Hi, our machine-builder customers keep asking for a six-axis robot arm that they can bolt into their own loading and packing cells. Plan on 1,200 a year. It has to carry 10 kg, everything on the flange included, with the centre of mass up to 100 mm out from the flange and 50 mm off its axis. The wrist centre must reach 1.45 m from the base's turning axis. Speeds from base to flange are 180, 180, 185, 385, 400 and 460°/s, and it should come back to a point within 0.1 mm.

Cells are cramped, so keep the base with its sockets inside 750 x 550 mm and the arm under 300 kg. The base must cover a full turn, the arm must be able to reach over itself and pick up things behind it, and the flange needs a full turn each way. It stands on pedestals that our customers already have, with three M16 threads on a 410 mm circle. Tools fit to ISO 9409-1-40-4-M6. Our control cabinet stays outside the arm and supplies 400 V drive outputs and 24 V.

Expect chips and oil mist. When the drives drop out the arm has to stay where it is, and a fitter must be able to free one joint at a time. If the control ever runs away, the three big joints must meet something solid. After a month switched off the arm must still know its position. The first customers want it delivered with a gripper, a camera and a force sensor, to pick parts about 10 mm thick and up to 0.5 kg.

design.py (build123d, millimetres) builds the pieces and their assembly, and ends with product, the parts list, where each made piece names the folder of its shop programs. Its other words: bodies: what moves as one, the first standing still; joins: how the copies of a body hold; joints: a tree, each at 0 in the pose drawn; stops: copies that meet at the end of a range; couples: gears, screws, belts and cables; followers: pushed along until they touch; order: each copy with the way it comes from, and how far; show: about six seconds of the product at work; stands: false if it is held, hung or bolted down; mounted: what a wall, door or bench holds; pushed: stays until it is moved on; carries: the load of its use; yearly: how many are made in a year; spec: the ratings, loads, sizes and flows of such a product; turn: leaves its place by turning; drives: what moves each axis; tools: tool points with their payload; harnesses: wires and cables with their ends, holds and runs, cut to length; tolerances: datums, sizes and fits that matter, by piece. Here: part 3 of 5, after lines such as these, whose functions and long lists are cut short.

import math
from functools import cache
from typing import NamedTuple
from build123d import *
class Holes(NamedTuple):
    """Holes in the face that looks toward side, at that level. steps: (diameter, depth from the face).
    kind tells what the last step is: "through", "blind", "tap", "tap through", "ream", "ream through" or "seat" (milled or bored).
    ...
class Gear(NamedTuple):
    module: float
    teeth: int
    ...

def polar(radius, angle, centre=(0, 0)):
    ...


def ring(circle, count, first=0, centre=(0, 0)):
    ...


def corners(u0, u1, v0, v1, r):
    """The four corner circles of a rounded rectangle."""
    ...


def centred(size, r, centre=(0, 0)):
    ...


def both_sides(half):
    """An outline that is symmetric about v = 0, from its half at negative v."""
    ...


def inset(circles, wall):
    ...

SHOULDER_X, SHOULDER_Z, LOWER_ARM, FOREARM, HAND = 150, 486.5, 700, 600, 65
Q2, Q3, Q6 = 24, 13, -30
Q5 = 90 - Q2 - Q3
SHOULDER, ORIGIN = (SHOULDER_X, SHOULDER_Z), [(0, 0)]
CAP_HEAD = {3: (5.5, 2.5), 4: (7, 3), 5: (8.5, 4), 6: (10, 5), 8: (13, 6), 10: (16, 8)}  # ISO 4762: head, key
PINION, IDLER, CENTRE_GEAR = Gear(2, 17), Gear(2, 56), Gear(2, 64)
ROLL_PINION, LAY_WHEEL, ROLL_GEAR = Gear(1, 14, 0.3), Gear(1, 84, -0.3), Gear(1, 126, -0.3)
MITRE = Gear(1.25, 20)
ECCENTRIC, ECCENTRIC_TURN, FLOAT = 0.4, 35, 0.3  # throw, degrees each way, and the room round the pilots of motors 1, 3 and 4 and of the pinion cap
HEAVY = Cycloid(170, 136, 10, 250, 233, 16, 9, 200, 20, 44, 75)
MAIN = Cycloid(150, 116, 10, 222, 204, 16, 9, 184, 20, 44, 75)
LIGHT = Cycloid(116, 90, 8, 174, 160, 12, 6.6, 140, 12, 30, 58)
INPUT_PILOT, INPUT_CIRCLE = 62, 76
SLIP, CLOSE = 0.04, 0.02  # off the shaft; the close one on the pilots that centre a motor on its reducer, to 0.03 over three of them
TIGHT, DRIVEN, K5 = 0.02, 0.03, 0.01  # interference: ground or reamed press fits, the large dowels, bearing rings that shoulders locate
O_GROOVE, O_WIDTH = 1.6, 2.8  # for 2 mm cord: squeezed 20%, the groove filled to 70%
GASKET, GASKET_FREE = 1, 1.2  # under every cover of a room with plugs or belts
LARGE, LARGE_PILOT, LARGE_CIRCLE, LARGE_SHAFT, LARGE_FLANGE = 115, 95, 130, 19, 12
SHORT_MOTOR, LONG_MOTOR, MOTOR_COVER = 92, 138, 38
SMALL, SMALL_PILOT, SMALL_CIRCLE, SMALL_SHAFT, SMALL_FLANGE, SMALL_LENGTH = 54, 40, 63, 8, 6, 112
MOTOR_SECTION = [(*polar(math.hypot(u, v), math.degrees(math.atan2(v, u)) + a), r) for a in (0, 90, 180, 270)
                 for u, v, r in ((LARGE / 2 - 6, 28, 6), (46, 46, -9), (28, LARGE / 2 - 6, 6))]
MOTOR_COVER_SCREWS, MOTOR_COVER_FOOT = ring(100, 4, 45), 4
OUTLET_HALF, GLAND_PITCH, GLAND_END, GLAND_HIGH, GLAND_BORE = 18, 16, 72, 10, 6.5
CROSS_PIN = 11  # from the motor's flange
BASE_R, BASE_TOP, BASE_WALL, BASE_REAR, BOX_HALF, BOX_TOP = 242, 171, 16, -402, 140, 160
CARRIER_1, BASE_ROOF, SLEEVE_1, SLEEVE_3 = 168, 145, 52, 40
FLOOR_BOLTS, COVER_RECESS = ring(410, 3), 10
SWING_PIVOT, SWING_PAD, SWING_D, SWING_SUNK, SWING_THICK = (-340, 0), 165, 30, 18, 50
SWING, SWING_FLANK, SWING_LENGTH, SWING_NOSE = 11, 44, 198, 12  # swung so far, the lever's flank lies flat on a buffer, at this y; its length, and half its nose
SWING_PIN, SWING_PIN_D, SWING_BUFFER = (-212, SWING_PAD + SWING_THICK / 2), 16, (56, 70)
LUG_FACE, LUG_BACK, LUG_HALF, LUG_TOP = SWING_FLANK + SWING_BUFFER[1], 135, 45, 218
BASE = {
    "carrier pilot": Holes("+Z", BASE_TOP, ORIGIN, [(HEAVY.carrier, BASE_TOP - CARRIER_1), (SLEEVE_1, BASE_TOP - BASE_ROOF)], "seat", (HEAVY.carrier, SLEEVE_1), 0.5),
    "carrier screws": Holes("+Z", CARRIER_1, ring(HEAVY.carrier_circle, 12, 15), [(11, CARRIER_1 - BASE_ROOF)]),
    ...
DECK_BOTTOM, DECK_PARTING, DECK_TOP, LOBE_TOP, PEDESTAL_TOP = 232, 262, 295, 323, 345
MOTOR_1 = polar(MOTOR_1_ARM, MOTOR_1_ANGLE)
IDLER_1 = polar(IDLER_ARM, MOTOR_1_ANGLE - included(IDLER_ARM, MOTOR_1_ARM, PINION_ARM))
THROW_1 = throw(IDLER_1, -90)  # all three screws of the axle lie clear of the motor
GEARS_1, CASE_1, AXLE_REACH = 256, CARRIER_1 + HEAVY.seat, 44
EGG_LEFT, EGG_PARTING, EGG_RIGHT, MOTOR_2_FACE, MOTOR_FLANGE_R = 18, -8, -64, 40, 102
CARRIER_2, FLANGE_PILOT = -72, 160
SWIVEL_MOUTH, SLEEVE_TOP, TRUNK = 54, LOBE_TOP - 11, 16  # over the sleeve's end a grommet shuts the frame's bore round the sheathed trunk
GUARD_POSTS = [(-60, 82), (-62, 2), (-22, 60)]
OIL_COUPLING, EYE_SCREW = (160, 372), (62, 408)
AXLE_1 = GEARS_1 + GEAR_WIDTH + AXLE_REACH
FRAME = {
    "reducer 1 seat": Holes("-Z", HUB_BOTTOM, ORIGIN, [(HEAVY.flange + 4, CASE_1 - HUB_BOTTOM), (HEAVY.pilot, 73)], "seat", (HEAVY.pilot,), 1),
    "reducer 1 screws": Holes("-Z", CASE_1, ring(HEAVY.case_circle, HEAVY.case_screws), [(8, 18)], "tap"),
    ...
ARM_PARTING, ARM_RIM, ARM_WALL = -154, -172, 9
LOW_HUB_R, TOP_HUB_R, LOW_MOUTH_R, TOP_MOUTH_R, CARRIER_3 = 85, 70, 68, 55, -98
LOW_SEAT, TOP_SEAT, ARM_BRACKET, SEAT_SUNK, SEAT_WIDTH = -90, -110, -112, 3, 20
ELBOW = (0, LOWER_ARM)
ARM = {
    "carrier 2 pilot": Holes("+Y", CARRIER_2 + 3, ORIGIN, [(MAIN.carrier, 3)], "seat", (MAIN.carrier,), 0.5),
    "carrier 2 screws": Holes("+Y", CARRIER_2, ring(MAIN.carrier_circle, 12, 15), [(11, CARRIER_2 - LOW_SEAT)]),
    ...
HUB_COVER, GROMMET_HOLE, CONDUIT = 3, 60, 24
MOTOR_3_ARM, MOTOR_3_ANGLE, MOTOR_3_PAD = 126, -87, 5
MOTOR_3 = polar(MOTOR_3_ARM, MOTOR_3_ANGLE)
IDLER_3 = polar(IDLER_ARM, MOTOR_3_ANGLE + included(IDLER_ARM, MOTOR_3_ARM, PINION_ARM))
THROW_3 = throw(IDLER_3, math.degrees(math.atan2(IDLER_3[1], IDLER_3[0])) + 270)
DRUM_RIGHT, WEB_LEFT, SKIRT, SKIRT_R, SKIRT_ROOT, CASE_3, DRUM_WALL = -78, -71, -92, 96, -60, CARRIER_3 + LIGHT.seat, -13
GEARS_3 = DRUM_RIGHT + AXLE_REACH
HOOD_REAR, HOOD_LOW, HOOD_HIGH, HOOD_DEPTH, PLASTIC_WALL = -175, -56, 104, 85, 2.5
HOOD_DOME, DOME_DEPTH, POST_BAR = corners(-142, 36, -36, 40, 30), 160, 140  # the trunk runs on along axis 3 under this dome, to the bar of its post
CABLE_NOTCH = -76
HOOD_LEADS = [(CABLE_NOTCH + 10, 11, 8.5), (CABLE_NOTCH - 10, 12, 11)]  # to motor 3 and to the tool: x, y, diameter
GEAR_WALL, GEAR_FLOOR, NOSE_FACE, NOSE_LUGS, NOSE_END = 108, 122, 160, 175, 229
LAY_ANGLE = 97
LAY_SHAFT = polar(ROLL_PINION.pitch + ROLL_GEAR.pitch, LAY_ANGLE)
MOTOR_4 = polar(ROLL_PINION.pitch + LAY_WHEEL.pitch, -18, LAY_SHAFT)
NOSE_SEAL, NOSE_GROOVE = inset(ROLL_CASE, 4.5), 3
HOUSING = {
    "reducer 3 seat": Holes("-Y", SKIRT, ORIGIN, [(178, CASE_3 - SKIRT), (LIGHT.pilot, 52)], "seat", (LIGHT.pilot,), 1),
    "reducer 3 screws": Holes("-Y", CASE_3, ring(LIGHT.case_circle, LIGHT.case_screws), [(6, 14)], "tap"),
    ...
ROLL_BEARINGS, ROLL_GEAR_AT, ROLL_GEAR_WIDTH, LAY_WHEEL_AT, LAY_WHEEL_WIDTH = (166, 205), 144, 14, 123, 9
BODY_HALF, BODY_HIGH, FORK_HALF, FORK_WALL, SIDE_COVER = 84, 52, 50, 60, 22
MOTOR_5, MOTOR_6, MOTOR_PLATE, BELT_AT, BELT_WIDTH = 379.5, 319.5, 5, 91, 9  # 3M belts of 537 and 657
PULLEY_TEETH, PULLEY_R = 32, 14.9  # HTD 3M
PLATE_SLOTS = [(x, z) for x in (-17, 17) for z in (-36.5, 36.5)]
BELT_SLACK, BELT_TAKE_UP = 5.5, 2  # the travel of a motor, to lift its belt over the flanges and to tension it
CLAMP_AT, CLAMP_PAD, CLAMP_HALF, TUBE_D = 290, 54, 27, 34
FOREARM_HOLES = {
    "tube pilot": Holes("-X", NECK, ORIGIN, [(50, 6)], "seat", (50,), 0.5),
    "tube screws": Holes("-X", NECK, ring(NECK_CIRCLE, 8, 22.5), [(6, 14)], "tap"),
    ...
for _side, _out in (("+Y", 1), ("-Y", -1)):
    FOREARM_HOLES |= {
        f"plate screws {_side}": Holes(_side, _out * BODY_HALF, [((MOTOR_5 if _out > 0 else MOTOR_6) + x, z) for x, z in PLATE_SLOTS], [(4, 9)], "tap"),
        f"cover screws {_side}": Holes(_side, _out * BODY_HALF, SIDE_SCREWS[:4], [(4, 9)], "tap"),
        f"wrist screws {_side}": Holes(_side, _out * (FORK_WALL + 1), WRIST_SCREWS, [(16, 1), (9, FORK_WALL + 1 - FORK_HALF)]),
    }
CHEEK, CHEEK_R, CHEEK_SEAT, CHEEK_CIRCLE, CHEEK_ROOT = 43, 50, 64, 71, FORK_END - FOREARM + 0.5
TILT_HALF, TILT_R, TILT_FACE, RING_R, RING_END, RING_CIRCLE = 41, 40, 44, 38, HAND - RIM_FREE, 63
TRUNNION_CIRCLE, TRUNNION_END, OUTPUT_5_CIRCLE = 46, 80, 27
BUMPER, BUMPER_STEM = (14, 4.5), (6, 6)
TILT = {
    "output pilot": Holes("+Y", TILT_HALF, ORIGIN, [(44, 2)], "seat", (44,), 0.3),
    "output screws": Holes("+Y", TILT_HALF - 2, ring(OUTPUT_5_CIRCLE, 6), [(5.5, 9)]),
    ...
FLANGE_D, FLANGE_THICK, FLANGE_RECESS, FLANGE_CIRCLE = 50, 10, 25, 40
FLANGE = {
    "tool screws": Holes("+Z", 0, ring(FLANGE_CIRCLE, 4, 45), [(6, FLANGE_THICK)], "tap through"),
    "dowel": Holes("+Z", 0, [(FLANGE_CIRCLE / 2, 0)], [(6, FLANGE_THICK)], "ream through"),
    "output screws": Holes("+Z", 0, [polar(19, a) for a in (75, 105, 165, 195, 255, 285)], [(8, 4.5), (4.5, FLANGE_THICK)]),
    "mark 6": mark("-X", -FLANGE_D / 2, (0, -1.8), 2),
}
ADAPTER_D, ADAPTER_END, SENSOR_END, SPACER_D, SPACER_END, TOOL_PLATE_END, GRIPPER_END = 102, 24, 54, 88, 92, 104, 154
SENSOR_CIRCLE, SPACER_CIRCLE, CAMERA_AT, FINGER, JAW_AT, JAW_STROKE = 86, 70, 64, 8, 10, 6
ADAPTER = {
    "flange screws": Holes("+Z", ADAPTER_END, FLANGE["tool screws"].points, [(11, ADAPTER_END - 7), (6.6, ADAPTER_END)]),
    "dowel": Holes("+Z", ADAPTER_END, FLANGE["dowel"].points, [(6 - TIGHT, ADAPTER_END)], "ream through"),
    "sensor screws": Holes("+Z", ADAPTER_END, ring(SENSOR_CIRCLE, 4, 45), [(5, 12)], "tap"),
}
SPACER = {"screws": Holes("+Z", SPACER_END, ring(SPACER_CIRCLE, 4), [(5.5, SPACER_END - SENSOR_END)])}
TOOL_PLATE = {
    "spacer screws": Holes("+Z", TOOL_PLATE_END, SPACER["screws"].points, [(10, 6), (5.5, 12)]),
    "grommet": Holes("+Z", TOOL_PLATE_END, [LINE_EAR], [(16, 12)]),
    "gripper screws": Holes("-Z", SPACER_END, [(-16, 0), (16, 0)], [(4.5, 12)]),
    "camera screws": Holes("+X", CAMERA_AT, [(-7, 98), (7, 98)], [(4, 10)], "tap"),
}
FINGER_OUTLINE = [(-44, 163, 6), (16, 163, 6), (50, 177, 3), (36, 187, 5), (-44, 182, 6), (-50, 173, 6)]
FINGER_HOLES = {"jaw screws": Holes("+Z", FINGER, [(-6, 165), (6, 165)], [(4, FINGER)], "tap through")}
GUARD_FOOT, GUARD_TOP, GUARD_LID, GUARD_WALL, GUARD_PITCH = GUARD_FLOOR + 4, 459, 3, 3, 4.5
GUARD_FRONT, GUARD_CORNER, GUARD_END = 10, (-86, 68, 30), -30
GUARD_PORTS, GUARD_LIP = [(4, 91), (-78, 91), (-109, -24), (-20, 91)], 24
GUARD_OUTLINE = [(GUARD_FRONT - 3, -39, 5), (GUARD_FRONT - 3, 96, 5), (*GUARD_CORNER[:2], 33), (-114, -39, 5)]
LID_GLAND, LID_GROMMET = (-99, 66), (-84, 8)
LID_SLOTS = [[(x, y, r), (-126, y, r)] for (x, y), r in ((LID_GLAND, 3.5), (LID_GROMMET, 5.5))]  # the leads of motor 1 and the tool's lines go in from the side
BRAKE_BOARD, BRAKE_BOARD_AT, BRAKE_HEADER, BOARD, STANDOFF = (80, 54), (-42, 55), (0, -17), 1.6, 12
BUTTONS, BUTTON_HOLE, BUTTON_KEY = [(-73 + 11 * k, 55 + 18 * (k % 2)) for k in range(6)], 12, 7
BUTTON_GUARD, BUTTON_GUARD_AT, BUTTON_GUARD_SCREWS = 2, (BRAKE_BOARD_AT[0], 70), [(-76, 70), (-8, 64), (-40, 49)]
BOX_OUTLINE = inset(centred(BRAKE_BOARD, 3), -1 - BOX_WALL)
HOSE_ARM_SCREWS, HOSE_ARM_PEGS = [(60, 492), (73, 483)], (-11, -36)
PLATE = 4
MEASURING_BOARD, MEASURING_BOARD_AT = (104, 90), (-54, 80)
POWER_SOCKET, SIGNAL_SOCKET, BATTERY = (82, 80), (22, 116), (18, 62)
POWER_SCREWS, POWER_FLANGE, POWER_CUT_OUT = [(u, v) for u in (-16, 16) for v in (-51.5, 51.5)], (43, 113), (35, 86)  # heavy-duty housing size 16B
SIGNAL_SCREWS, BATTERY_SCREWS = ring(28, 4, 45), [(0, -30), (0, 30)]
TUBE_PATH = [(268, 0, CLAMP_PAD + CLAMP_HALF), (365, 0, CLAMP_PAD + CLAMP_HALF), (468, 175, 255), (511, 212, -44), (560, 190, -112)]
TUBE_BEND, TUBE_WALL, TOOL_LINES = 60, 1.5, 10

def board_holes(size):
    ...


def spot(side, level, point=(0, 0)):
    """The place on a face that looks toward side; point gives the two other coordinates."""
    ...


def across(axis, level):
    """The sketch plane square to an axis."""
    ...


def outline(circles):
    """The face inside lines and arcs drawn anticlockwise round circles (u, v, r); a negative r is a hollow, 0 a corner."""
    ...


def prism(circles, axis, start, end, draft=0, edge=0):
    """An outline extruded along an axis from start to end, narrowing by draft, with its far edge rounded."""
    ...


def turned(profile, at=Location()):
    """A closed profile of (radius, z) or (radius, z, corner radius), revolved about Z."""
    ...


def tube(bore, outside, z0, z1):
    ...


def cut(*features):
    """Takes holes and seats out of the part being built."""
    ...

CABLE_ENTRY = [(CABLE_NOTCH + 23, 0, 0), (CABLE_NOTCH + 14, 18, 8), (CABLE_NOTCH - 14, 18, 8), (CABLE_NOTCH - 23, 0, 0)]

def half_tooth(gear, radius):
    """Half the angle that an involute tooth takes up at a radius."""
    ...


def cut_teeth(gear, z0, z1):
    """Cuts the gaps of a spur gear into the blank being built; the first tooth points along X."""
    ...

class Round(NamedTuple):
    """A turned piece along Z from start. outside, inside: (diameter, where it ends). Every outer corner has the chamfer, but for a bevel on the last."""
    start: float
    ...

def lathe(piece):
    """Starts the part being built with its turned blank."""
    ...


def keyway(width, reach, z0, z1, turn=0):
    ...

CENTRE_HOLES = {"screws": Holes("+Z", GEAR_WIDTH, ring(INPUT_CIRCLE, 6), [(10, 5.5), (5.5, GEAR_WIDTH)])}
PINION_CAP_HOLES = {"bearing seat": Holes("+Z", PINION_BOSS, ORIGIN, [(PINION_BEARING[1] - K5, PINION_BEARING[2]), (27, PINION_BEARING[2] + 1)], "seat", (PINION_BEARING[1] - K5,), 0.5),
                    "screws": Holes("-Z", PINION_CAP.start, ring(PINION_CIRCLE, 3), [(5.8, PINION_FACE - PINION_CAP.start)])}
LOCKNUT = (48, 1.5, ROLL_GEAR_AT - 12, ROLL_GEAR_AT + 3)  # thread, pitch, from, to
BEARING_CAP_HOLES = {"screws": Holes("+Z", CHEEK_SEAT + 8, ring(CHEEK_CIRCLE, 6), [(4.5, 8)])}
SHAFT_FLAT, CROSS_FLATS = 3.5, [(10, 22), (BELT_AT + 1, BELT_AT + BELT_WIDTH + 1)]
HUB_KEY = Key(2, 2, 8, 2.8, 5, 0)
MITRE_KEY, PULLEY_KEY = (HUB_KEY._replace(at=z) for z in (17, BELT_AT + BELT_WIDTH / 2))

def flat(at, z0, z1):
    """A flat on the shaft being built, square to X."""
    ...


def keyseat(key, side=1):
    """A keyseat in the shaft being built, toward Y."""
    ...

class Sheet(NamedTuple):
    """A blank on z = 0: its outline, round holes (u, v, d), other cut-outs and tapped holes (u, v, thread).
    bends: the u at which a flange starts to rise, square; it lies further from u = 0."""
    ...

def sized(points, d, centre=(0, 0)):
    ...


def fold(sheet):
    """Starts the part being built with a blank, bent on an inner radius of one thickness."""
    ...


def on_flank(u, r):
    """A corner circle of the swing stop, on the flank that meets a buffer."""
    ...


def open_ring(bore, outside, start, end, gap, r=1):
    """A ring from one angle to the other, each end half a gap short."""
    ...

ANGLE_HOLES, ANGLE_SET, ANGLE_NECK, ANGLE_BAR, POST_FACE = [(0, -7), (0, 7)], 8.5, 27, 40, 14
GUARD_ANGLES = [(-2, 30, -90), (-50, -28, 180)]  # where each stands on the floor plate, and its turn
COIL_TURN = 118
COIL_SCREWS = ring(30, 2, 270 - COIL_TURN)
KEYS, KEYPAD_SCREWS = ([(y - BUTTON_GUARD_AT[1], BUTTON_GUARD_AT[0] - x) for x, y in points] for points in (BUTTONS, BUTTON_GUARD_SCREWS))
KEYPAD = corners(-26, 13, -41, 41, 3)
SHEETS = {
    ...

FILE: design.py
    "Shoulder gasket": Sheet(GASKET_FREE, open_ring(GROMMET_HOLE, 2 * LOW_HUB_R - 2, -30, 330, 0.4), sized(ARM["low cover screws"].points, 5.5)),  # slit; it backs the joint of the halves
    "Elbow gasket": Sheet(GASKET_FREE, [(0, 0, TOP_HUB_R - 1)], sized(ARM["top cover screws"].points, 5.5, (0, -LOWER_ARM)), [[(0, 0, TOP_MOUTH_R)]]),
    "Box gasket": Sheet(GASKET_FREE, BOX_OUTLINE, sized(board_holes(BRAKE_BOARD), 4.2) + sized(BUTTONS, BUTTON_HOLE, [-at for at in BRAKE_BOARD_AT])),
    "Swing stop": Sheet(SWING_THICK, [(0, 0, 28), *both_sides([on_flank(96, 20), on_flank(171, -20), (SWING_LENGTH - 4, 4 - SWING_NOSE, 4)])], [(0, 0, SWING_D + 0.1)]),
    "Guard floor": Sheet(4, [(GUARD_LIP - 5, *GUARD_OUTLINE[1][1:]), *GUARD_OUTLINE[2:], (-23, -39, 5), (-4, 8, -14), (GUARD_FRONT - 3, 27, 5)], sized(GUARD_POSTS, 6.6) + sized(GUARD_PORTS, 4.5), [],
                         [(*polar(v, turn + 90, (x, y)), 4) for x, y, turn in GUARD_ANGLES for _, v in ANGLE_HOLES]),
    "Guard lid": Sheet(GUARD_LID, GUARD_OUTLINE, sized(GUARD_PORTS, 4.5) + sized(board_holes(BRAKE_BOARD), 4.2, BRAKE_BOARD_AT) + [(*LID_GLAND, 20), (*LID_GROMMET, 24)] + sized(BUTTONS, BUTTON_HOLE),
                       LID_SLOTS, sized(BUTTON_GUARD_SCREWS, 3)),
    "Button guard": Sheet(BUTTON_GUARD, corners(-26, 45, -40, 40, 8), sized(KEYPAD_SCREWS, 3.4) + sized(KEYS, BUTTON_HOLE), bends=[13]),
    "Hose arm": Sheet(6, [(77, 476, 4), (76, 496, 5), *(corner for u in HOSE_ARM_PEGS for corner in ((u + 6, 504, -3), (u, 508, 2), (u - 6, 504, -3))),
                          (-74, 506, -5), (-82, 527, 3), (-86, 527, 3), (-94, 506, -5), (-118, 496, 5), (-118, 477, 5)], sized(HOSE_ARM_SCREWS, 6.6)),
    "Coil bracket": Sheet(5, [*sized(COIL_SCREWS, 8.5), (70, -15, 8), (96, -15, 8), (168, -11, 4), (168, 34, 4),
                              *(corner for u in (149.5, 135.5, 121.5) for corner in ((u + 7, 14, -3), (u, 34, 4))), (112, 14, -5), (60, 17, -8)], sized(COIL_SCREWS, 6.6), bends=[80]),
    "Elbow bracket": Sheet(3, [(-8, -28, 4), (44, -28, 4), (104, 6, 4), (104, 26, 4), (72, 38, -6), (63, 82, 3), (57, 82, 3), (48, 38, -6), (-8, 28, 4)],
                           [(0, -15, 6.6), (0, 15, 6.6)], bends=[22]),
    "Harness bracket": Sheet(3, both_sides([(-6, -6, 4), (76, -7, 3), (83, -8, -3), (103, -8, -3), (110, -7, 3)]), [(0, 0, 5.5), (20, 0, 5.5)]),
    "Harness angle": Sheet(1.5, both_sides([(-3, -10, 3), (22, -10, 3), (28, -7, -2), (42, -7, -2), (46, -16, 2), (50, -16, 2)]), sized(ANGLE_HOLES, 4.5), bends=[ANGLE_SET - 1.5]),
    "Harness post": Sheet(3, both_sides([(-3, -10, 3), (POST_BAR - 18, -10, 3), (POST_BAR - 12, -8, -2), (POST_BAR + 1, -8, -2), (POST_BAR + 5, -16, 2), (POST_BAR + 9, -16, 2)]),
                          sized(ANGLE_HOLES, 4.5), bends=[POST_FACE - 6]),
    "Shoulder cover": Sheet(HUB_COVER, open_ring(GROMMET_HOLE, 2 * LOW_HUB_R - 2, -90, 90, 0.4), sized([p for p in ARM["low cover screws"].points if p[0] > 0], 5.5)),  # one half
    "Elbow cover": Sheet(HUB_COVER, [(0, 0, TOP_HUB_R - 1)], sized(ARM["top cover screws"].points, 5.5, (0, -LOWER_ARM))),
    "Witness plate": Sheet(1.5, [*corners(-15, 15, -6, 6, 2)[1:], (-1.5, -6, 0), (0, -3, 0), (1.5, -6, 0), (13, -4, 2)], [(-10, 0, 3.4), (10, 0, 3.4)]),
    "Motor plate": Sheet(MOTOR_PLATE, corners(-29, 29, -43, 43, 5), [(0, 0, SMALL_PILOT + 0.3)], [[(u - BELT_SLACK, v, 2.25), (u + BELT_TAKE_UP, v, 2.25)] for u, v in PLATE_SLOTS],
                         sized(ring(SMALL_CIRCLE, 4, 45), 5)),
    "Finger": Sheet(FINGER, FINGER_OUTLINE, taps=sized(FINGER_HOLES["jaw screws"].points, 4)),
    "Measuring board": Sheet(BOARD, centred(MEASURING_BOARD, 3), sized(board_holes(MEASURING_BOARD), 3.2)),
    "Brake board": Sheet(BOARD, centred(BRAKE_BOARD, 3), sized(board_holes(BRAKE_BOARD), 3.2)),
}


def make_bottom_cover():
    with BuildPart() as part:
        fold(SHEETS["Bottom cover"])
    return part.part


def make_bottom_gasket():
    with BuildPart() as part:
        fold(SHEETS["Bottom gasket"])
    return part.part


def make_connector_plate():
    with BuildPart() as part:
        fold(SHEETS["Connector plate"])
    return part.part


def make_plate_gasket():
    with BuildPart() as part:
        fold(SHEETS["Plate gasket"])
    return part.part


def make_motor_gasket():
    with BuildPart() as part:
        fold(SHEETS["Motor gasket"])
    return part.part


def make_side_gasket():
    with BuildPart() as part:
        fold(SHEETS["Side gasket"])
    return part.part


def make_hood_gasket():
    with BuildPart() as part:
        fold(SHEETS["Hood gasket"])
    return part.part


def make_wall_gasket():
    with BuildPart() as part:
        fold(SHEETS["Wall gasket"])
    return part.part


def make_shoulder_gasket():
    with BuildPart() as part:
        fold(SHEETS["Shoulder gasket"])
    return part.part


def make_elbow_gasket():
    with BuildPart() as part:
        fold(SHEETS["Elbow gasket"])
    return part.part


def make_box_gasket():
    with BuildPart() as part:
        fold(SHEETS["Box gasket"])
    return part.part


def button_membrane_skin():
    with BuildPart() as part:
        add(prism(KEYPAD, "Z", 0, GASKET_FREE))
        for key in KEYS:
            add(prism([(*key, BUTTON_KEY / 2)], "Z", GASKET_FREE, GASKET + BUTTON_GUARD, 5, 0.6))
    return part.part


def make_button_membrane():
    with BuildPart() as part:
        add(button_membrane_skin())
        cut(Holes("+Z", GASKET_FREE, KEYPAD_SCREWS, [(3.4, GASKET_FREE)]))
    return part.part


def make_swing_stop():
    with BuildPart() as part:
        fold(SHEETS["Swing stop"])
    return part.part


def make_guard_floor():
    with BuildPart() as part:
        fold(SHEETS["Guard floor"])
    return part.part


def make_guard_lid():
    with BuildPart() as part:
        fold(SHEETS["Guard lid"])
    return part.part


def make_button_guard():
    with BuildPart() as part:
        fold(SHEETS["Button guard"])
    return part.part


def make_hose_arm():
    with BuildPart() as part:
        fold(SHEETS["Hose arm"])
    return part.part


def make_coil_bracket():
    with BuildPart() as part:
        fold(SHEETS["Coil bracket"])
    return part.part


def make_elbow_bracket():
    with BuildPart() as part:
        fold(SHEETS["Elbow bracket"])
    return part.part


def make_harness_bracket():
    with BuildPart() as part:
        fold(SHEETS["Harness bracket"])
    return part.part


def make_harness_angle():
    with BuildPart() as part:
        fold(SHEETS["Harness angle"])
    return part.part


def make_harness_post():
    with BuildPart() as part:
        fold(SHEETS["Harness post"])
    return part.part


def make_shoulder_cover():
    with BuildPart() as part:
        fold(SHEETS["Shoulder cover"])
    return part.part


def make_elbow_cover():
    with BuildPart() as part:
        fold(SHEETS["Elbow cover"])
    return part.part


def make_witness_plate():
    with BuildPart() as part:
        fold(SHEETS["Witness plate"])
    return part.part


def make_motor_plate():
    with BuildPart() as part:
        fold(SHEETS["Motor plate"])
    return part.part


def make_finger():
    with BuildPart() as part:
        fold(SHEETS["Finger"])
    return part.part


def make_measuring_board():
    with BuildPart() as part:
        fold(SHEETS["Measuring board"])
    return part.part


def make_brake_board():
    with BuildPart() as part:
        fold(SHEETS["Brake board"])
    return part.part


# ---------------------------------------------------------------- bought parts

@cache
def make_cap_screw(d, length):
    head, key = CAP_HEAD[d]
    with BuildPart() as part:
        add(turned([(0, -length), (0.42 * d, -length), (d / 2, 0.08 * d - length), (d / 2, 0), (head / 2, 0), (head / 2, 0.9 * d), (head / 2 - 0.1 * d, d), (0, d)]))
        with BuildSketch(Plane.XY.offset(d)):
            RegularPolygon(key / 2, 6, major_radius=False)
        extrude(amount=-0.55 * d, mode=Mode.SUBTRACT)
    return part.part


@cache
def make_set_screw(d, length):
    with BuildPart() as part:
        add(turned([(0, -length), (0.38 * d, -length), (d / 2, 0.12 * d - length), (d / 2, 0), (0, 0)]))
        with BuildSketch():
            RegularPolygon(d / 4, 6, major_radius=False)
        extrude(amount=-0.65 * d, mode=Mode.SUBTRACT)
    return part.part


@cache
def make_oil_plug():
    with BuildPart() as part:
        lathe(Round(-8, [(8, 0), (13, 4)]))
        with BuildSketch(Plane.XY.offset(4)):
            RegularPolygon(2.5, 6, major_radius=False)
        extrude(amount=-4, mode=Mode.SUBTRACT)
    return part.part


@cache
def make_dowel(d, length):
    with BuildPart() as part:
        lathe(Round(0, [(d, length)], [], d / 10))
    return part.part


@cache
def make_ring(bore, outside, length, chamfer=0):
    with BuildPart() as part:
        lathe(Round(0, [(outside, length)], [(bore, length)], chamfer))
    return part.part


def make_inner_ring(bore, outside, width):
    return make_ring(bore, bore + 0.32 * (outside - bore), width, 0.2)


def make_outer_ring(bore, outside, width):
    return make_ring(bore + 0.32 * (outside - bore) + 0.6, outside, width, 0.3)


def make_lip_seal(shaft, outside, width):
    lip, rim = shaft / 2, outside / 2 + 0.1
    with BuildPart() as part:
        add(turned([(lip + 0.6, 0), (rim, 0), (rim, width), (rim - 1.5, width), (rim - 1.5, 2), (lip + 2.4, 2), (lip + 2.4, width - 0.5), (lip + 0.8, width - 0.5), (lip - 0.3, width - 2)]))
    return part.part


def make_nose_seal():
    """An O-ring, as it lies in the nose's groove."""
    path = outline(NOSE_SEAL).outer_wire()
    with BuildPart() as part:
        with BuildSketch(Plane(path @ 0, z_dir=path % 0)):
            Circle(1)
        sweep(path=path)
    return part.part


@cache
def make_o_ring(bore):
    with BuildPart() as part:
        Torus(bore / 2 + 1, 1)
    return part.part


def make_key(key):
    with BuildPart() as part:
        add(prism(key.ends, "X", key.floor, key.floor + key.height))
    return part.part

def make_locknut():
    with BuildPart() as part:
        lathe(Round(-10, [(66, 0)], [(LOCKNUT[0], 0)]))
        with PolarLocations(33, 4, 45):
            Box(5, 6, 22, mode=Mode.SUBTRACT)
    return part.part


def make_grommet(hole, bore, wall):
    with BuildPart() as part:
        lathe(Round(-wall - 2, [(hole + 3, -wall), (hole, 0), (hole + 8, 5)], [(bore, 5)], 1))
    return part.part


def make_swivel_grommet():
    """Its cone sheds what drips, and its lip lets the sheath turn."""
    seat, lip = SWIVEL_MOUTH / 2 + 0.3, TRUNK / 2
    with BuildPart() as part:
        add(turned([(seat - 6, -9), (seat - 1, -9), (seat, -7), (seat, 0), (seat + 1.2, 0), (seat + 1.2, 2), (lip, 5), (lip, 3.5), (seat - 6, 0)]))
    return part.part


MAIN_BEARING = (12, 28)
LARGE_COVER_THREADS = {length: Holes("+Z", length, MOTOR_COVER_SCREWS, [(4, 10)]) for length in (SHORT_MOTOR, LONG_MOTOR)}
PLUG_MOUTH, PLUG_HIGH = -18, 21  # under the cover of a large motor
GLAND_BORES = [(side * GLAND_PITCH / 2, 0) for side in (1, -1)]
SHAFT_THREAD = Holes("-Z", -35, ORIGIN, [(6, 14)])
# The phases and earth have a Mini-Fit 2x2 to themselves; resolver, brake and thermistor share a Micro-Fit 2x7, 8 mm from it
SOCKET_MOUTH, SOCKETS = SMALL_LENGTH + 7, {"power": (14, 10, 10, 9.5), "resolver": (-10, 22.3, 7.3, 6.5)}  # place, width, height, depth


@cache
def make_large_stator(length):
    with BuildPart() as part:
        add(prism(corners(*[-LARGE / 2, LARGE / 2] * 2, 11), "Z", 0, LARGE_FLANGE))
        add(prism(MOTOR_SECTION, "Z", LARGE_FLANGE, length))
        add(turned(tube(0, LARGE_PILOT - CLOSE, -3, 0)))
        add(prism(corners(-23, 23, length, length + PLUG_HIGH + 7, 1), "X", -38, -30))
        add(prism(corners(-23, 23, length + PLUG_HIGH - 7, length + PLUG_HIGH + 7, 1), "X", -30, PLUG_MOUTH))
        for y, width, height, depth in SOCKETS.values():
            with Locations((PLUG_MOUTH, y, length + PLUG_HIGH)):
                Box(2 * depth, width, height, mode=Mode.SUBTRACT)
        add(turned([(0, -3), (10.3, -3), (10.3, 14), (30.5, 14), (30.5, length - 32), (42, length - 32), (42, length - 6), (6.3, length - 6), (6.3, length), (0, length)]), mode=Mode.SUBTRACT)
        add(turned(tube(LARGE_PILOT - CLOSE, LARGE_PILOT + 2 * O_WIDTH, 0, O_GROOVE)), mode=Mode.SUBTRACT)
        cut(Holes("+Z", LARGE_FLANGE, ring(LARGE_CIRCLE, 4, 45), [(9, LARGE_FLANGE)]), LARGE_COVER_THREADS[length])
    return part.part


@cache
def make_large_rotor(length):
    with BuildPart() as part:
        lathe(Round(-35, [(LARGE_SHAFT, -4), (20, 16), (60, length - 35), (12, length + 11)]))
        if length == SHORT_MOTOR:
            cut(Holes("+X", 10, [(0, -CROSS_PIN)], [(5, 20)]))
        else:
            add(prism([(0, -30, 3), (0, -11, 3)], "X", 6, 12))
            cut(SHAFT_THREAD)
    return part.part


@cache
def make_small_stator(sealed=False):
    section = [(*polar(math.hypot(u, v), math.degrees(math.atan2(v, u)) + a), r) for a in (0, 90, 180, 270) for u, v, r in ((25, 14, 2), (22.3, 22.3, -5.5), (14, 25, 2))]
    with BuildPart() as part:
        add(prism(corners(*[-SMALL / 2, SMALL / 2] * 2, 4), "Z", 0, SMALL_FLANGE))
        add(prism(section, "Z", SMALL_FLANGE, SMALL_LENGTH))
        add(turned(tube(0, SMALL_PILOT - SLIP, -2.5, 0)))
        for y, width, height, depth in SOCKETS.values():
            with Locations((0, y, SOCKET_MOUTH)):
                Box(width + 2.4, height + 2.4, 7, align=(Align.CENTER, Align.CENTER, Align.MAX))
                Box(width, height, 2 * depth, mode=Mode.SUBTRACT)
        add(turned([(0, -3), (5.2, -3), (5.2, 10), (14.4, 10), (14.4, 64), (22, 64), (22, 88), (18.5, 88), (18.5, 106), (0, 106)]), mode=Mode.SUBTRACT)
        if sealed:
            add(turned(tube(SMALL_PILOT - SLIP, SMALL_PILOT + 2 * O_WIDTH, 0, O_GROOVE)), mode=Mode.SUBTRACT)
        cut(Holes("+Z", SMALL_FLANGE, ring(SMALL_CIRCLE, 4, 45), [(5.5, SMALL_FLANGE)]))
    return part.part


def make_roll_rotor():
    """The pinion is cut on the shaft."""
    end = GEAR_WALL - LAY_WHEEL_AT - LAY_WHEEL_WIDTH - 1
    with BuildPart() as part:
        lathe(Round(end, [(2 * ROLL_PINION.tip, end + 11), (10, 12), (28, 62), (8, 105)], [], 0.3))
        cut_teeth(ROLL_PINION, end, end + 11)
    return part.part


@cache
def make_wrist_rotor():
    with BuildPart() as part:
        lathe(Round(BODY_HALF - BELT_AT - BELT_WIDTH - 1, [(SMALL_SHAFT, BODY_HALF - BELT_AT + 1), (10, 12), (28, 62), (8, 105)], [], 0.3))
        flat(SHAFT_FLAT, -20, BODY_HALF - BELT_AT)
        keyseat(HUB_KEY._replace(at=BODY_HALF - PULLEY_KEY.at), -1)
    return part.part


def carrier_threads(reducer):
    return Holes("-Z", 0, ring(reducer.carrier_circle, 12, 15), [(reducer.carrier_thread, 20)])


def input_threads(seat):
    return Holes("+Z", seat, ring(INPUT_CIRCLE, 6), [(5, 12)])


@cache
def make_cycloid_case(reducer):
    with BuildPart() as part:
        lathe(Round(5, [(reducer.pilot + 2, reducer.flange_face), (reducer.flange, reducer.seat), (reducer.pilot - CLOSE, reducer.length)],
                    [(reducer.carrier + 0.4, MAIN_BEARING[0] - 0.05), (reducer.carrier + 16.4, MAIN_BEARING[1] + 0.05), (reducer.carrier + 0.4, reducer.length)]))
        add(turned(tube(reducer.pilot - CLOSE, reducer.pilot + 2 * O_WIDTH, reducer.seat - O_GROOVE, reducer.seat)), mode=Mode.SUBTRACT)
        cut(Holes("+Z", reducer.seat, ring(reducer.case_circle, reducer.case_screws), [(reducer.case_hole, reducer.seat - reducer.flange_face)]))
    return part.part


def make_cycloid_carrier(reducer, sleeve):
    """A hollow one has a seat for the O-ring round its cable sleeve."""
    groove = reducer.carrier - 10
    with BuildPart() as part:
        lathe(Round(0, [(reducer.carrier - SLIP, MAIN_BEARING[0]), (reducer.carrier + 16, MAIN_BEARING[1]), (reducer.carrier - SLIP, reducer.length)],
                    [(sleeve + 2 * O_GROOVE - 0.1, O_WIDTH), (sleeve + 0.4, 6), (sleeve + 4, 39.7), (98.4, 46.3), (90.4, reducer.length)] if sleeve else [(0, 39.7), (36.4, reducer.length)]))
        add(turned(tube(groove, groove + 2 * O_WIDTH, 0, O_GROOVE)), mode=Mode.SUBTRACT)
        cut(carrier_threads(reducer))
    return part.part


def make_cycloid_hub(sleeve, seat):
    with BuildPart() as part:
        lathe(Round(40, [(98, 46), (90, seat), (INPUT_PILOT - SLIP, seat + 8)], [(sleeve + 4, seat + 8)]))
        cut(input_threads(seat))
    return part.part


def make_cycloid_input():
    end = MOTOR_2_FACE - CARRIER_2 - 5
    with BuildPart() as part:
        lathe(Round(40, [(36, end)], [(11, end - 60), (6.6, end - 30), (LARGE_SHAFT + TIGHT, end)]))
        keyway(6.02, 12.3, end - 30, end)
    return part.part


BEND_THREADS = Holes("-Z", TILT_HALF - 2, ring(OUTPUT_5_CIRCLE, 6), [(5, 9)])
TURN_THREADS = Holes("+Z", -FLANGE_THICK, FLANGE["output screws"].points, [(4, 9)])


def make_bend_reducer_case():
    with BuildPart() as part:
        lathe(Round(CHEEK + 1, [(62 - SLIP, CHEEK_SEAT), (79, CHEEK_SEAT + 8), (56, 85)], [(44.4, 46.95), (53.4, 53.05), (44.4, 74), (10.8, 85)]))
        cut(*BEARING_CAP_HOLES.values())
    return part.part


def make_bend_flexspline():
    with BuildPart() as part:
        lathe(Round(TILT_HALF - 2, [(44 - SLIP, 47), (53, 53), (44 - SLIP, 73)], [(0, 55), (42, 73)], 0.3))
        cut(BEND_THREADS)
    return part.part


def make_bend_wave_generator():
    with BuildPart() as part:
        lathe(Round(64, [(41.6, 72), (10.4, BELT_AT - 1), (SMALL_SHAFT, BELT_AT + BELT_WIDTH + 1)], [], 0.3))
        flat(SHAFT_FLAT, *CROSS_FLATS[1])
        keyseat(PULLEY_KEY)
    return part.part


def make_turn_reducer_case():
    with BuildPart() as part:
        lathe(Round(25, [(54 - SLIP, TILT_FACE), (70, TILT_FACE + 6), (54, 54)], [(10.8, 30), (36.4, 44.95), (53.4, 49.05), (48.4, 54)], 0.3))
        cut(Holes("+Z", TILT_FACE + 6, TILT["ring screws"].points, [(3.4, 6)]))
    return part.part


def make_turn_flexspline():
    with BuildPart() as part:
        lathe(Round(31 - HAND, [(36, 45 - HAND), (53, 49 - HAND), (48, -FLANGE_THICK), (16 - SLIP, 3 - FLANGE_THICK)], [(34, 42 - HAND), (0, 3 - FLANGE_THICK)], 0.3))
        cut(TURN_THREADS)
    return part.part


def make_turn_wave_generator():
    with BuildPart() as part:
        lathe(Round(10, [(SMALL_SHAFT, MITRE_BACK), (10.4, 32), (33.6, 38)], [], 0.3))
        flat(SHAFT_FLAT, *CROSS_FLATS[0])
        keyseat(MITRE_KEY)
    return part.part


MITRE_BACK = 24
MITRE_THREAD, PULLEY_THREAD = Holes("+X", 9, [(0, 19)], [(3, 6)]), Holes("+X", 15, [(0, BELT_AT + BELT_WIDTH / 2)], [(3, 12)])


@cache
def make_mitre_gear():
    """The apex of its cones is the origin."""
    virtual, cone, heel, toe = Gear(MITRE.module, MITRE.teeth * math.sqrt(2)), MITRE.pitch * math.sqrt(2), 15, 7
    flank = [(math.tan(math.pi / 4 + math.atan(k * MITRE.module / cone)), half_tooth(virtual, virtual.pitch + k * MITRE.module) * math.sqrt(2)) for k in (-1.25, -0.6, 0, 0.5, 1)]
    points = [polar(slope, 360 * k / MITRE.teeth + side * half) for k in range(MITRE.teeth) for side in (-1, 1) for slope, half in flank[::-side]]
    with BuildPart() as part:
        loft([Face(Wire.make_polygon([(x * z, y * z, z) for x, y in points])) for z in (toe, heel)], ruled=True)
        add(turned([(0, 10), (7.6, 10), (9.8, 7.8), (13.8, 11.2), (10.5, 14.5), (0, 14.5)]), mode=Mode.INTERSECT)
        lathe(Round(14, [(18, MITRE_BACK - 1), (10.4, MITRE_BACK)], [], 0.3))
        cut(Holes("+Z", MITRE_BACK, ORIGIN, [(SMALL_SHAFT + K5, 20)]), MITRE_THREAD)
        keyway(HUB_KEY.width, HUB_KEY.reach, 0, MITRE_BACK, 90)
    return part.part


@cache
def make_pulley():
    with BuildPart() as part:
        with BuildSketch(Plane.XY.offset(BELT_AT - 0.2)):
            Circle(PULLEY_R)
            with PolarLocations(PULLEY_R - 0.25, PULLEY_TEETH):
                Circle(0.95, mode=Mode.SUBTRACT)
        extrude(amount=BELT_WIDTH + 0.4)
        for z in (BELT_AT - 1, BELT_AT + BELT_WIDTH + 0.2):
            add(turned(tube(0, 34, z, z + 0.8)))
        cut(Holes("-Z", BELT_AT - 1, ORIGIN, [(SMALL_SHAFT + K5, BELT_WIDTH + 2)]), PULLEY_THREAD)
        keyway(HUB_KEY.width, HUB_KEY.reach, BELT_AT - 1, BELT_AT + BELT_WIDTH + 1, 90)
    return part.part


def make_belt(motor):
    wheels = [(motor, 0, PULLEY_R), (FOREARM, 0, PULLEY_R)]
    with BuildPart() as part:
        add(prism(inset(wheels, -1.3), "Z", BELT_AT, BELT_AT + BELT_WIDTH))
        add(prism(wheels, "Z", BELT_AT, BELT_AT + BELT_WIDTH), mode=Mode.SUBTRACT)  # teeth left off
    return part.part


@cache
def make_wrist_bumper():
    with BuildPart() as part:
        lathe(Round(-BUMPER_STEM[1], [(BUMPER_STEM[0] + 0.4, 0), BUMPER]))
    return part.part


def make_disc_spring(outside, bore, thick, room):
    """Its rim stands on z = 0; it is drawn two tenths higher than its room."""
    with BuildPart() as part:
        add(turned([(outside / 2, -0.1), (outside / 2, thick - 0.1), (bore / 2, room + 0.1), (bore / 2, room + 0.1 - thick)]))
    return part.part


@cache
def make_pull_dowel():
    with BuildPart() as part:
        lathe(Round(0, [(8, 20)], [(0, 10), (4.2, 20)], 0.6))
    return part.part


@cache
def make_motor_gland():
    """One half; it lies on its joint."""
    with BuildPart() as part:
        add(prism(corners(49, GLAND_END - 11, -OUTLET_HALF, OUTLET_HALF, 1), "Z", 0, GLAND_HIGH))
        for start, finish in ((49, 53.3), (LARGE / 2, GLAND_END - 11)):  # lips inside and outside the cover's wall
            add(prism(corners(start, finish, -OUTLET_HALF - 3, OUTLET_HALF + 3, 1), "Z", 0, GLAND_HIGH))
        for point in GLAND_BORES:
            add(turned([(0, 0), (7.5, 0), (7.5, 4), (6.5, 4), (6.5, 11, 2), (0, 11)], spot("+X", GLAND_END - 11, point)))
        split(bisect_by=Plane.XY)
        cut(Holes("+X", GLAND_END, GLAND_BORES, [(GLAND_BORE, 24)]))
    return part.part


def make_hood_grommet():
    with BuildPart() as part:
        add(prism(CABLE_ENTRY, "Z", HOOD_LOW - 1, HOOD_LOW + 4))
        for z in (HOOD_LOW - 2, HOOD_LOW + 3.5):
            add(prism(corners(CABLE_NOTCH - 26, CABLE_NOTCH + 26, 0, 29, 2), "Z", z, z + 2))
        for x, y, d in HOOD_LEADS:
            add(prism([(x, y - GASKET, d / 2)], "Z", HOOD_LOW - 2, HOOD_LOW + 6), mode=Mode.SUBTRACT)
    return part.part


def make_hole_plug(circles, head, ribs, proud):
    """ribs: how far each lies under the head."""
    with BuildPart() as part:
        add(prism(circles, "Z", -ribs[-1] - 1.5, 0))
        for depth in ribs:
            add(prism(inset(circles, -proud), "Z", -depth, -depth - 1.2, 20))
        add(prism(inset(circles, -1), "Z", 0, head, 0, head / 2))
    return part.part


def make_oil_coupling():
    with BuildPart() as part:
        lathe(Round(-10, [(8, 0), (17, 8), (22, 20), (19, 34), (11, 42)], [], 1))
        with Locations((0, 26, 27)):
            Torus(19, 1.3)  # strap of the cap
    return part.part


def make_gland():
    with BuildPart() as part:
        lathe(Round(-8, [(20.8, -GUARD_LID), (19.9, 0), (27, 4), (24, 13)], [(17, 13)], 1))
    return part.part


@cache
def make_tube_clamp():
    """One half of a DIN 3015-1 clamp."""
    with BuildPart() as part:
        add(prism(corners(-15, 15, -35, 35, 4), "Z", 0.4, CLAMP_HALF))
        add(prism([(0, 0, TUBE_D / 2)], "X", -15, 15), mode=Mode.SUBTRACT)
        cut(Holes("+Z", CLAMP_HALF, [(0, y) for _, y in FOREARM_HOLES["clamp screws"].points], [(11, 4), (6.6, CLAMP_HALF)]))
    return part.part


def make_cable_star():
    """It grips the lines, and lets them out over a bell mouth."""
    with BuildPart() as part:
        lathe(Round(-12, [(42, 4), (54, 22), (48, 32)], [(TUBE_D - 1, 0), (TOOL_LINES, 32)], 1.5))
        add(turned([(0, 10), (TOOL_LINES / 2, 10), (TOOL_LINES / 2, 32, 17), (30, 32), (30, 33), (0, 33)]), mode=Mode.SUBTRACT)
    return part.part


def make_tube_bush():
    with BuildPart() as part:
        lathe(Round(-8, [(TUBE_D - 2 * TUBE_WALL + 1, 0), (TUBE_D + 4, 6)], [(TOOL_LINES, 6)], 1))
    return part.part


SENSOR_THREADS = Holes("+Z", SENSOR_END, SPACER["screws"].points, [(5, 13)])
SENSOR_SOCKET, AIR_PORTS, CAMERA_LEAD = (-64, 0, SENSOR_END), [(-36, y, 113) for y in (-11, 11)], (CAMERA_AT + 16, 0, 66)
GRIPPER_THREADS = Holes("-Z", TOOL_PLATE_END, TOOL_PLATE["gripper screws"].points, [(4, 10)])


def make_force_sensor():
    with BuildPart() as part:
        lathe(Round(ADAPTER_END - 3, [(16 - SLIP, ADAPTER_END), (100, 38), (97, 40), (100, SENSOR_END), (50 - SLIP, SENSOR_END + 3)]))
        add(prism([(*SENSOR_SOCKET[:2], 7.5), (-25, 0, 24)], "Z", ADAPTER_END + 1, 38))
        add(prism([(*SENSOR_SOCKET[:2], 7)], "Z", 38, SENSOR_END))
        cut(Holes("+Z", SENSOR_END, ADAPTER["sensor screws"].points, [(9.5, 20), (5.5, 30)]), SENSOR_THREADS)
    return part.part


JAW_GUIDE = [(14, 142, 0), (14, 148, 0), (11, 148, 0), (11, 171, 0), (-11, 171, 0), (-11, 148, 0), (-14, 148, 0), (-14, 142, 0)]


def make_gripper_body():
    with BuildPart() as part:
        add(prism(corners(-27, 27, -30, 30, 4), "Z", TOOL_PLATE_END, GRIPPER_END))
        for x, y, z in AIR_PORTS:
            add(prism([(y, z, 4.5)], "X", -27, x))
        guide = offset(outline(JAW_GUIDE), 0.04, kind=Kind.INTERSECTION, mode=Mode.PRIVATE)
        for start in (JAW_AT + 8 + JAW_STROKE, -JAW_AT):
            extrude(across("Y", start) * guide, 8 + JAW_STROKE, dir=(0, -1, 0), mode=Mode.SUBTRACT)
        cut(GRIPPER_THREADS)
    return part.part


def make_gripper_jaw():
    with BuildPart() as part:
        add(prism(JAW_GUIDE, "Y", JAW_AT, JAW_AT + 8))
        cut(Holes("+Y", JAW_AT + 8, FINGER_HOLES["jaw screws"].points, [(4.5, 8)]))
    return part.part


def make_camera():
    with BuildPart() as part:
        add(prism(corners(-16, 16, 74, 144, 7), "X", CAMERA_AT, CAMERA_AT + 34, 0, 5))
        add(prism([(*CAMERA_LEAD[:2], 4)], "Z", 74, CAMERA_LEAD[2], 5))
        add(prism([(*CAMERA_LEAD[:2], 8)], "Z", 143, 147))
        cut(Holes("+X", CAMERA_AT + 34, TOOL_PLATE["camera screws"].points, [(8, 26), (4.5, 34)]))
    return part.part


def make_power_socket():
    with BuildPart() as part:
        add(prism(centred(POWER_FLANGE, 4), "Z", 0, 4))
        add(prism(inset(centred(POWER_CUT_OUT, 1), -3.5), "Z", 4, 28))
        add(prism(inset(centred(POWER_CUT_OUT, 3.5), 0.5), "Z", 0, -12))
        add(prism(centred(POWER_CUT_OUT, 2), "Z", 28, 14), mode=Mode.SUBTRACT)
        cut(Holes("+Z", 4, POWER_SCREWS, [(4.5, 4)]))
    return part.part


def make_signal_socket():
    with BuildPart() as part:
        add(prism(corners(-13, 13, -13, 13, 3), "Z", 0, 3))
        lathe(Round(-12, [(20, 0), (22, 20)], [(0, 8), (18, 20)]))
        cut(Holes("+Z", 3, SIGNAL_SCREWS, [(3.4, 3)]))
    return part.part


def make_battery():
    with BuildPart() as part:
        add(prism(corners(-10, 10, -34, 34, 3), "Z", 0, 2))
        add(prism(corners(-10, 10, -26, 26, 3), "Z", 2, 38, 0, 2))
        cut(Holes("+Z", 2, BATTERY_SCREWS, [(3.4, 2)]))
    return part.part


# ---------------------------------------------------------------- places

GROUND = Rot(0, 0, 180)
AT_ARM = GROUND * Pos(SHOULDER_X, 0, SHOULDER_Z) * Rot(0, Q2, 0)
AT_ELBOW = AT_ARM * Pos(0, 0, LOWER_ARM) * Rot(0, Q3, 0)
AT_ROLL = AT_ELBOW * spot("+X", 0)
AT_WRIST = AT_ELBOW * Pos(FOREARM, 0, 0)
AT_TILT = AT_WRIST * Rot(0, Q5, 0)
AT_HAND = AT_TILT * spot("+X", 0)
AT_TOOL = AT_TILT * Pos(HAND, 0, 0) * Rot(0, 90, 0) * Rot(0, 0, Q6)
OVER = Rot(180, 0, 0)
UNDER = Pos(0, 0, -(GASKET + GASKET_FREE) / 2)  # from a cover to its gasket


def lift(z, turn=0):
    return Pos(0, 0, z) * Rot(0, 0, turn)


def meshed(gear, centre, mate, mate_centre, mate_turn):
    """The turn at which a gear's gap meets its mate's tooth."""
    line = math.degrees(math.atan2(centre[1] - mate_centre[1], centre[0] - mate_centre[0]))
    return (line + 180 + (180 + (line - mate_turn) * mate.teeth) / gear.teeth) % (360 / gear.teeth)


IDLER_1_TURN, IDLER_3_TURN = (meshed(IDLER, centre, CENTRE_GEAR, (0, 0), 0) for centre in (IDLER_1, IDLER_3))
LAY_TURN = meshed(ROLL_PINION, LAY_SHAFT, ROLL_GEAR, (0, 0), 0)
AT_REDUCER = {1: GROUND * lift(CARRIER_1), 2: GROUND * spot("+Y", CARRIER_2, SHOULDER), 3: AT_ELBOW * spot("+Y", CARRIER_3)}
AT_CARRIER = {1: AT_REDUCER[1], 2: AT_ARM * spot("+Y", CARRIER_2), 3: AT_ARM * spot("+Y", CARRIER_3, ELBOW)}
AT_CENTRE_GEAR = [GROUND * lift(GEARS_1), AT_ELBOW * spot("+Y", GEARS_3)]
AT_AXLE = [GROUND * spot("+Z", AXLE_1, THROW_1[1]) * lift(0, THROW_1[0]), AT_ELBOW * spot("-Y", DRUM_RIGHT, THROW_3[1]) * lift(0, THROW_3[0])]
AT_IDLER = [axle * Pos(ECCENTRIC, 0) * lift(-AXLE_REACH, turn) * OVER for axle, turn in zip(AT_AXLE, (IDLER_1_TURN - THROW_1[0], IDLER_3_TURN - THROW_3[0]))]
AT_MOTOR = {1: GROUND * spot("+Z", PEDESTAL_TOP, MOTOR_1) * lift(0, 90), 2: GROUND * spot("+Y", MOTOR_2_FACE, SHOULDER) * lift(0, 180),
            3: AT_ELBOW * spot("+Y", MOTOR_3_PAD, MOTOR_3) * lift(0, 180), 4: AT_ELBOW * spot("-X", GEAR_WALL, MOTOR_4) * lift(0, 45),
            5: AT_ELBOW * spot("-Y", BODY_HALF, (MOTOR_5, 0)), 6: AT_ELBOW * spot("+Y", -BODY_HALF, (MOTOR_6, 0))}
AT_ROTOR = {1: GROUND * spot("+Z", PEDESTAL_TOP, MOTOR_1) * lift(0, meshed(PINION, MOTOR_1, IDLER, IDLER_1, IDLER_1_TURN)),
            3: AT_ELBOW * spot("+Y", MOTOR_3_PAD, MOTOR_3) * lift(0, -meshed(PINION, MOTOR_3, IDLER, IDLER_3, IDLER_3_TURN)),
            4: AT_ELBOW * spot("-X", GEAR_WALL, MOTOR_4) * lift(0, -meshed(ROLL_PINION, MOTOR_4, LAY_WHEEL, LAY_SHAFT, LAY_TURN))}
AT_PINION_CAP = GROUND * Pos(*MOTOR_1)
AT_MOTOR_COVER = [AT_MOTOR[k] * lift(length + GASKET) for k, length in ((1, SHORT_MOTOR), (2, LONG_MOTOR), (3, SHORT_MOTOR))]
AT_GLAND = [cover * lift(GLAND_HIGH) * half for cover in AT_MOTOR_COVER for half in (OVER, Location())]
AT_MOTOR_FLANGE = GROUND * spot("+Y", 0, SHOULDER)
AT_LAY = AT_ELBOW * spot("+X", 0, LAY_SHAFT) * lift(0, LAY_TURN)
AT_LAY_CAP = AT_ELBOW * spot("+X", 0, LAY_SHAFT) * lift(0, LAY_ANGLE)
AT_HOOD = AT_ELBOW * Pos(0, GASKET, 0)
AT_HUB_COVER = [AT_ARM * spot("-Y", ARM_RIM - GASKET, centre) for centre in ((0, 0), ELBOW)]
AT_LEFT, AT_RIGHT, AT_TRUNNION = AT_WRIST * spot("+Y", 0), AT_WRIST * spot("-Y", 0), AT_TILT * spot("-Y", 0)
AT_PULLEY = [AT_ELBOW * spot("+Y", 0, (MOTOR_5, 0)), AT_LEFT, AT_ELBOW * spot("-Y", 0, (MOTOR_6, 0)), AT_TRUNNION]
AT_MITRE = [AT_TRUNNION, AT_HAND * lift(0, 180 / MITRE.teeth)]
AT_SIDE = [AT_ELBOW * spot("+Y", BODY_HALF + GASKET), AT_ELBOW * spot("-Y", -BODY_HALF - GASKET)]
AT_BOTTOM_COVER = GROUND * spot("-Z", COVER_RECESS - GASKET)
AT_PLATE = GROUND * spot("+X", BASE_REAR - GASKET - PLATE)
AT_POWER, AT_SIGNAL, AT_BATTERY = AT_PLATE * Pos(*POWER_SOCKET) * OVER, AT_PLATE * Pos(*SIGNAL_SOCKET) * OVER, AT_PLATE * Pos(*BATTERY, PLATE)
AT_MEASURING = AT_PLATE * Pos(*MEASURING_BOARD_AT, STANDOFF)
AT_LID = GROUND * lift(GUARD_TOP + GUARD_LID)
AT_BRAKE_BOARD = AT_LID * Pos(*BRAKE_BOARD_AT, -STANDOFF - BOARD)
AT_BUTTON_GUARD = AT_LID * Pos(*BUTTON_GUARD_AT) * lift(GASKET, 90)
AT_SLEEVE = [GROUND * lift(BASE_ROOF), AT_ARM * spot("+Y", TOP_SEAT, ELBOW)]
AT_BRACKET = [GROUND * spot("-Z", BASE["bracket screws"].level, BASE["bracket screws"].points[0]) * lift(0, 180),
              AT_ARM * spot("-Y", ARM_BRACKET, ARM["bracket screws"].points[0]) * lift(0, 90)]
ANGLE = SHEETS["Harness angle"].thick
AT_ANGLE = [*(GROUND * Pos(x, y) * lift(GUARD_FOOT, turn) for x, y, turn in GUARD_ANGLES),
            AT_ELBOW * spot("+Y", 0, (20, -44)) * lift(0, -90), AT_ELBOW * spot("-Y", BODY_HALF + ANGLE, (271, 0))]
AT_POST = AT_ELBOW * spot("+Y", 0, (-45, -19)) * lift(0, -90)
AT_COIL_BRACKET = GROUND * Pos(-251, 19) * lift(PEDESTAL_TOP, COIL_TURN)
AT_ELBOW_BRACKET = AT_ELBOW * spot("+Y", 0, (15, -204)) * lift(0, 90)
AT_CLAMP = AT_ELBOW * Pos(CLAMP_AT, 0, CLAMP_PAD + CLAMP_HALF)
AT_TUBE_MOUTH = AT_ELBOW * spot("-X", TUBE_PATH[0][0], TUBE_PATH[0][1:])
AT_SWING = GROUND * Pos(*SWING_PIVOT, SWING_PAD)
AT_BUFFER = [GROUND * spot("-Y", LUG_FACE, SWING_PIN), GROUND * spot("+Y", -LUG_FACE, SWING_PIN)]


def along_tube(leg, back):
    """A place on a straight of the cable tube, so far before its far corner."""
    heading = (Vector(TUBE_PATH[leg + 1]) - Vector(TUBE_PATH[leg])).normalized()
    return AT_ELBOW * Plane(Vector(TUBE_PATH[leg + 1]) - heading * back, z_dir=heading).location


def heads(frame, holes, grip):
    """Screws that go into tapped holes through so much of another piece."""
    return [frame * spot(holes.side, holes.level, point) * lift(grip) for point in holes.points]


def on(frame, points, z=0):
    return [frame * Pos(u, v, z) for u, v in points]


EARTH_POINTS = heads(GROUND, BASE["earth screw"], 0) + heads(AT_ARM, ARM["earth screw"], 0)  # left bare of paint, and varnished once the lug is on
PLATE_WASHERS = [p for side in ("+Y", "-Y") for p in heads(AT_ELBOW, FOREARM_HOLES[f"plate screws {side}"], MOTOR_PLATE)]
AT_OIL_COUPLING, = heads(GROUND, FRAME["oil coupling"], 0)
EYE_WASHER = GROUND * spot("+Y", EGG_LEFT, EYE_SCREW)
# All screws are class 12.9. In aluminium they are drawn up less than that class bears: M4 2.5, M5 6, M6 10 and M8 24 N m.
# The two earth screws have contact washers. The others go in with threadlocker, as do set screws, stop pin and damper post; it is not listed as a join
SCREWS = {  # thread, length, places
    "Carrier 1 screw": (10, 40, heads(AT_CARRIER[1], carrier_threads(HEAVY), CARRIER_1 - BASE_ROOF)),
    "Carrier 2 screw": (10, 35, heads(AT_CARRIER[2], carrier_threads(MAIN), CARRIER_2 - LOW_SEAT)),
    "Carrier 3 screw": (8, 25, heads(AT_CARRIER[3], carrier_threads(LIGHT), CARRIER_3 - TOP_SEAT)),
    "Case 1 screw": (8, 40, heads(GROUND, FRAME["reducer 1 screws"], HEAVY.seat - HEAVY.flange_face)),
    "Case 2 screw": (8, 40, heads(GROUND, FRAME["reducer 2 screws"], MAIN.seat - MAIN.flange_face)),
    "Case 3 screw": (6, 30, heads(AT_ELBOW, HOUSING["reducer 3 screws"], LIGHT.seat - LIGHT.flange_face)),
    "Centre gear screw": (5, 20, [p for gear in AT_CENTRE_GEAR for p in heads(gear, CENTRE_HOLES["screws"], -5.5)]),
    "Input gear screw": (6, 40, heads(AT_MOTOR[2], SHAFT_THREAD, 30)),
    "Axle screw": (4, 12, heads(GROUND, FRAME["axle screws"], 6) + heads(AT_ELBOW, HOUSING["axle screws"], 6)),
    "Pinion cap screw": (5, 12, heads(AT_PINION_CAP, PINION_CAP_HOLES["screws"], 0)),
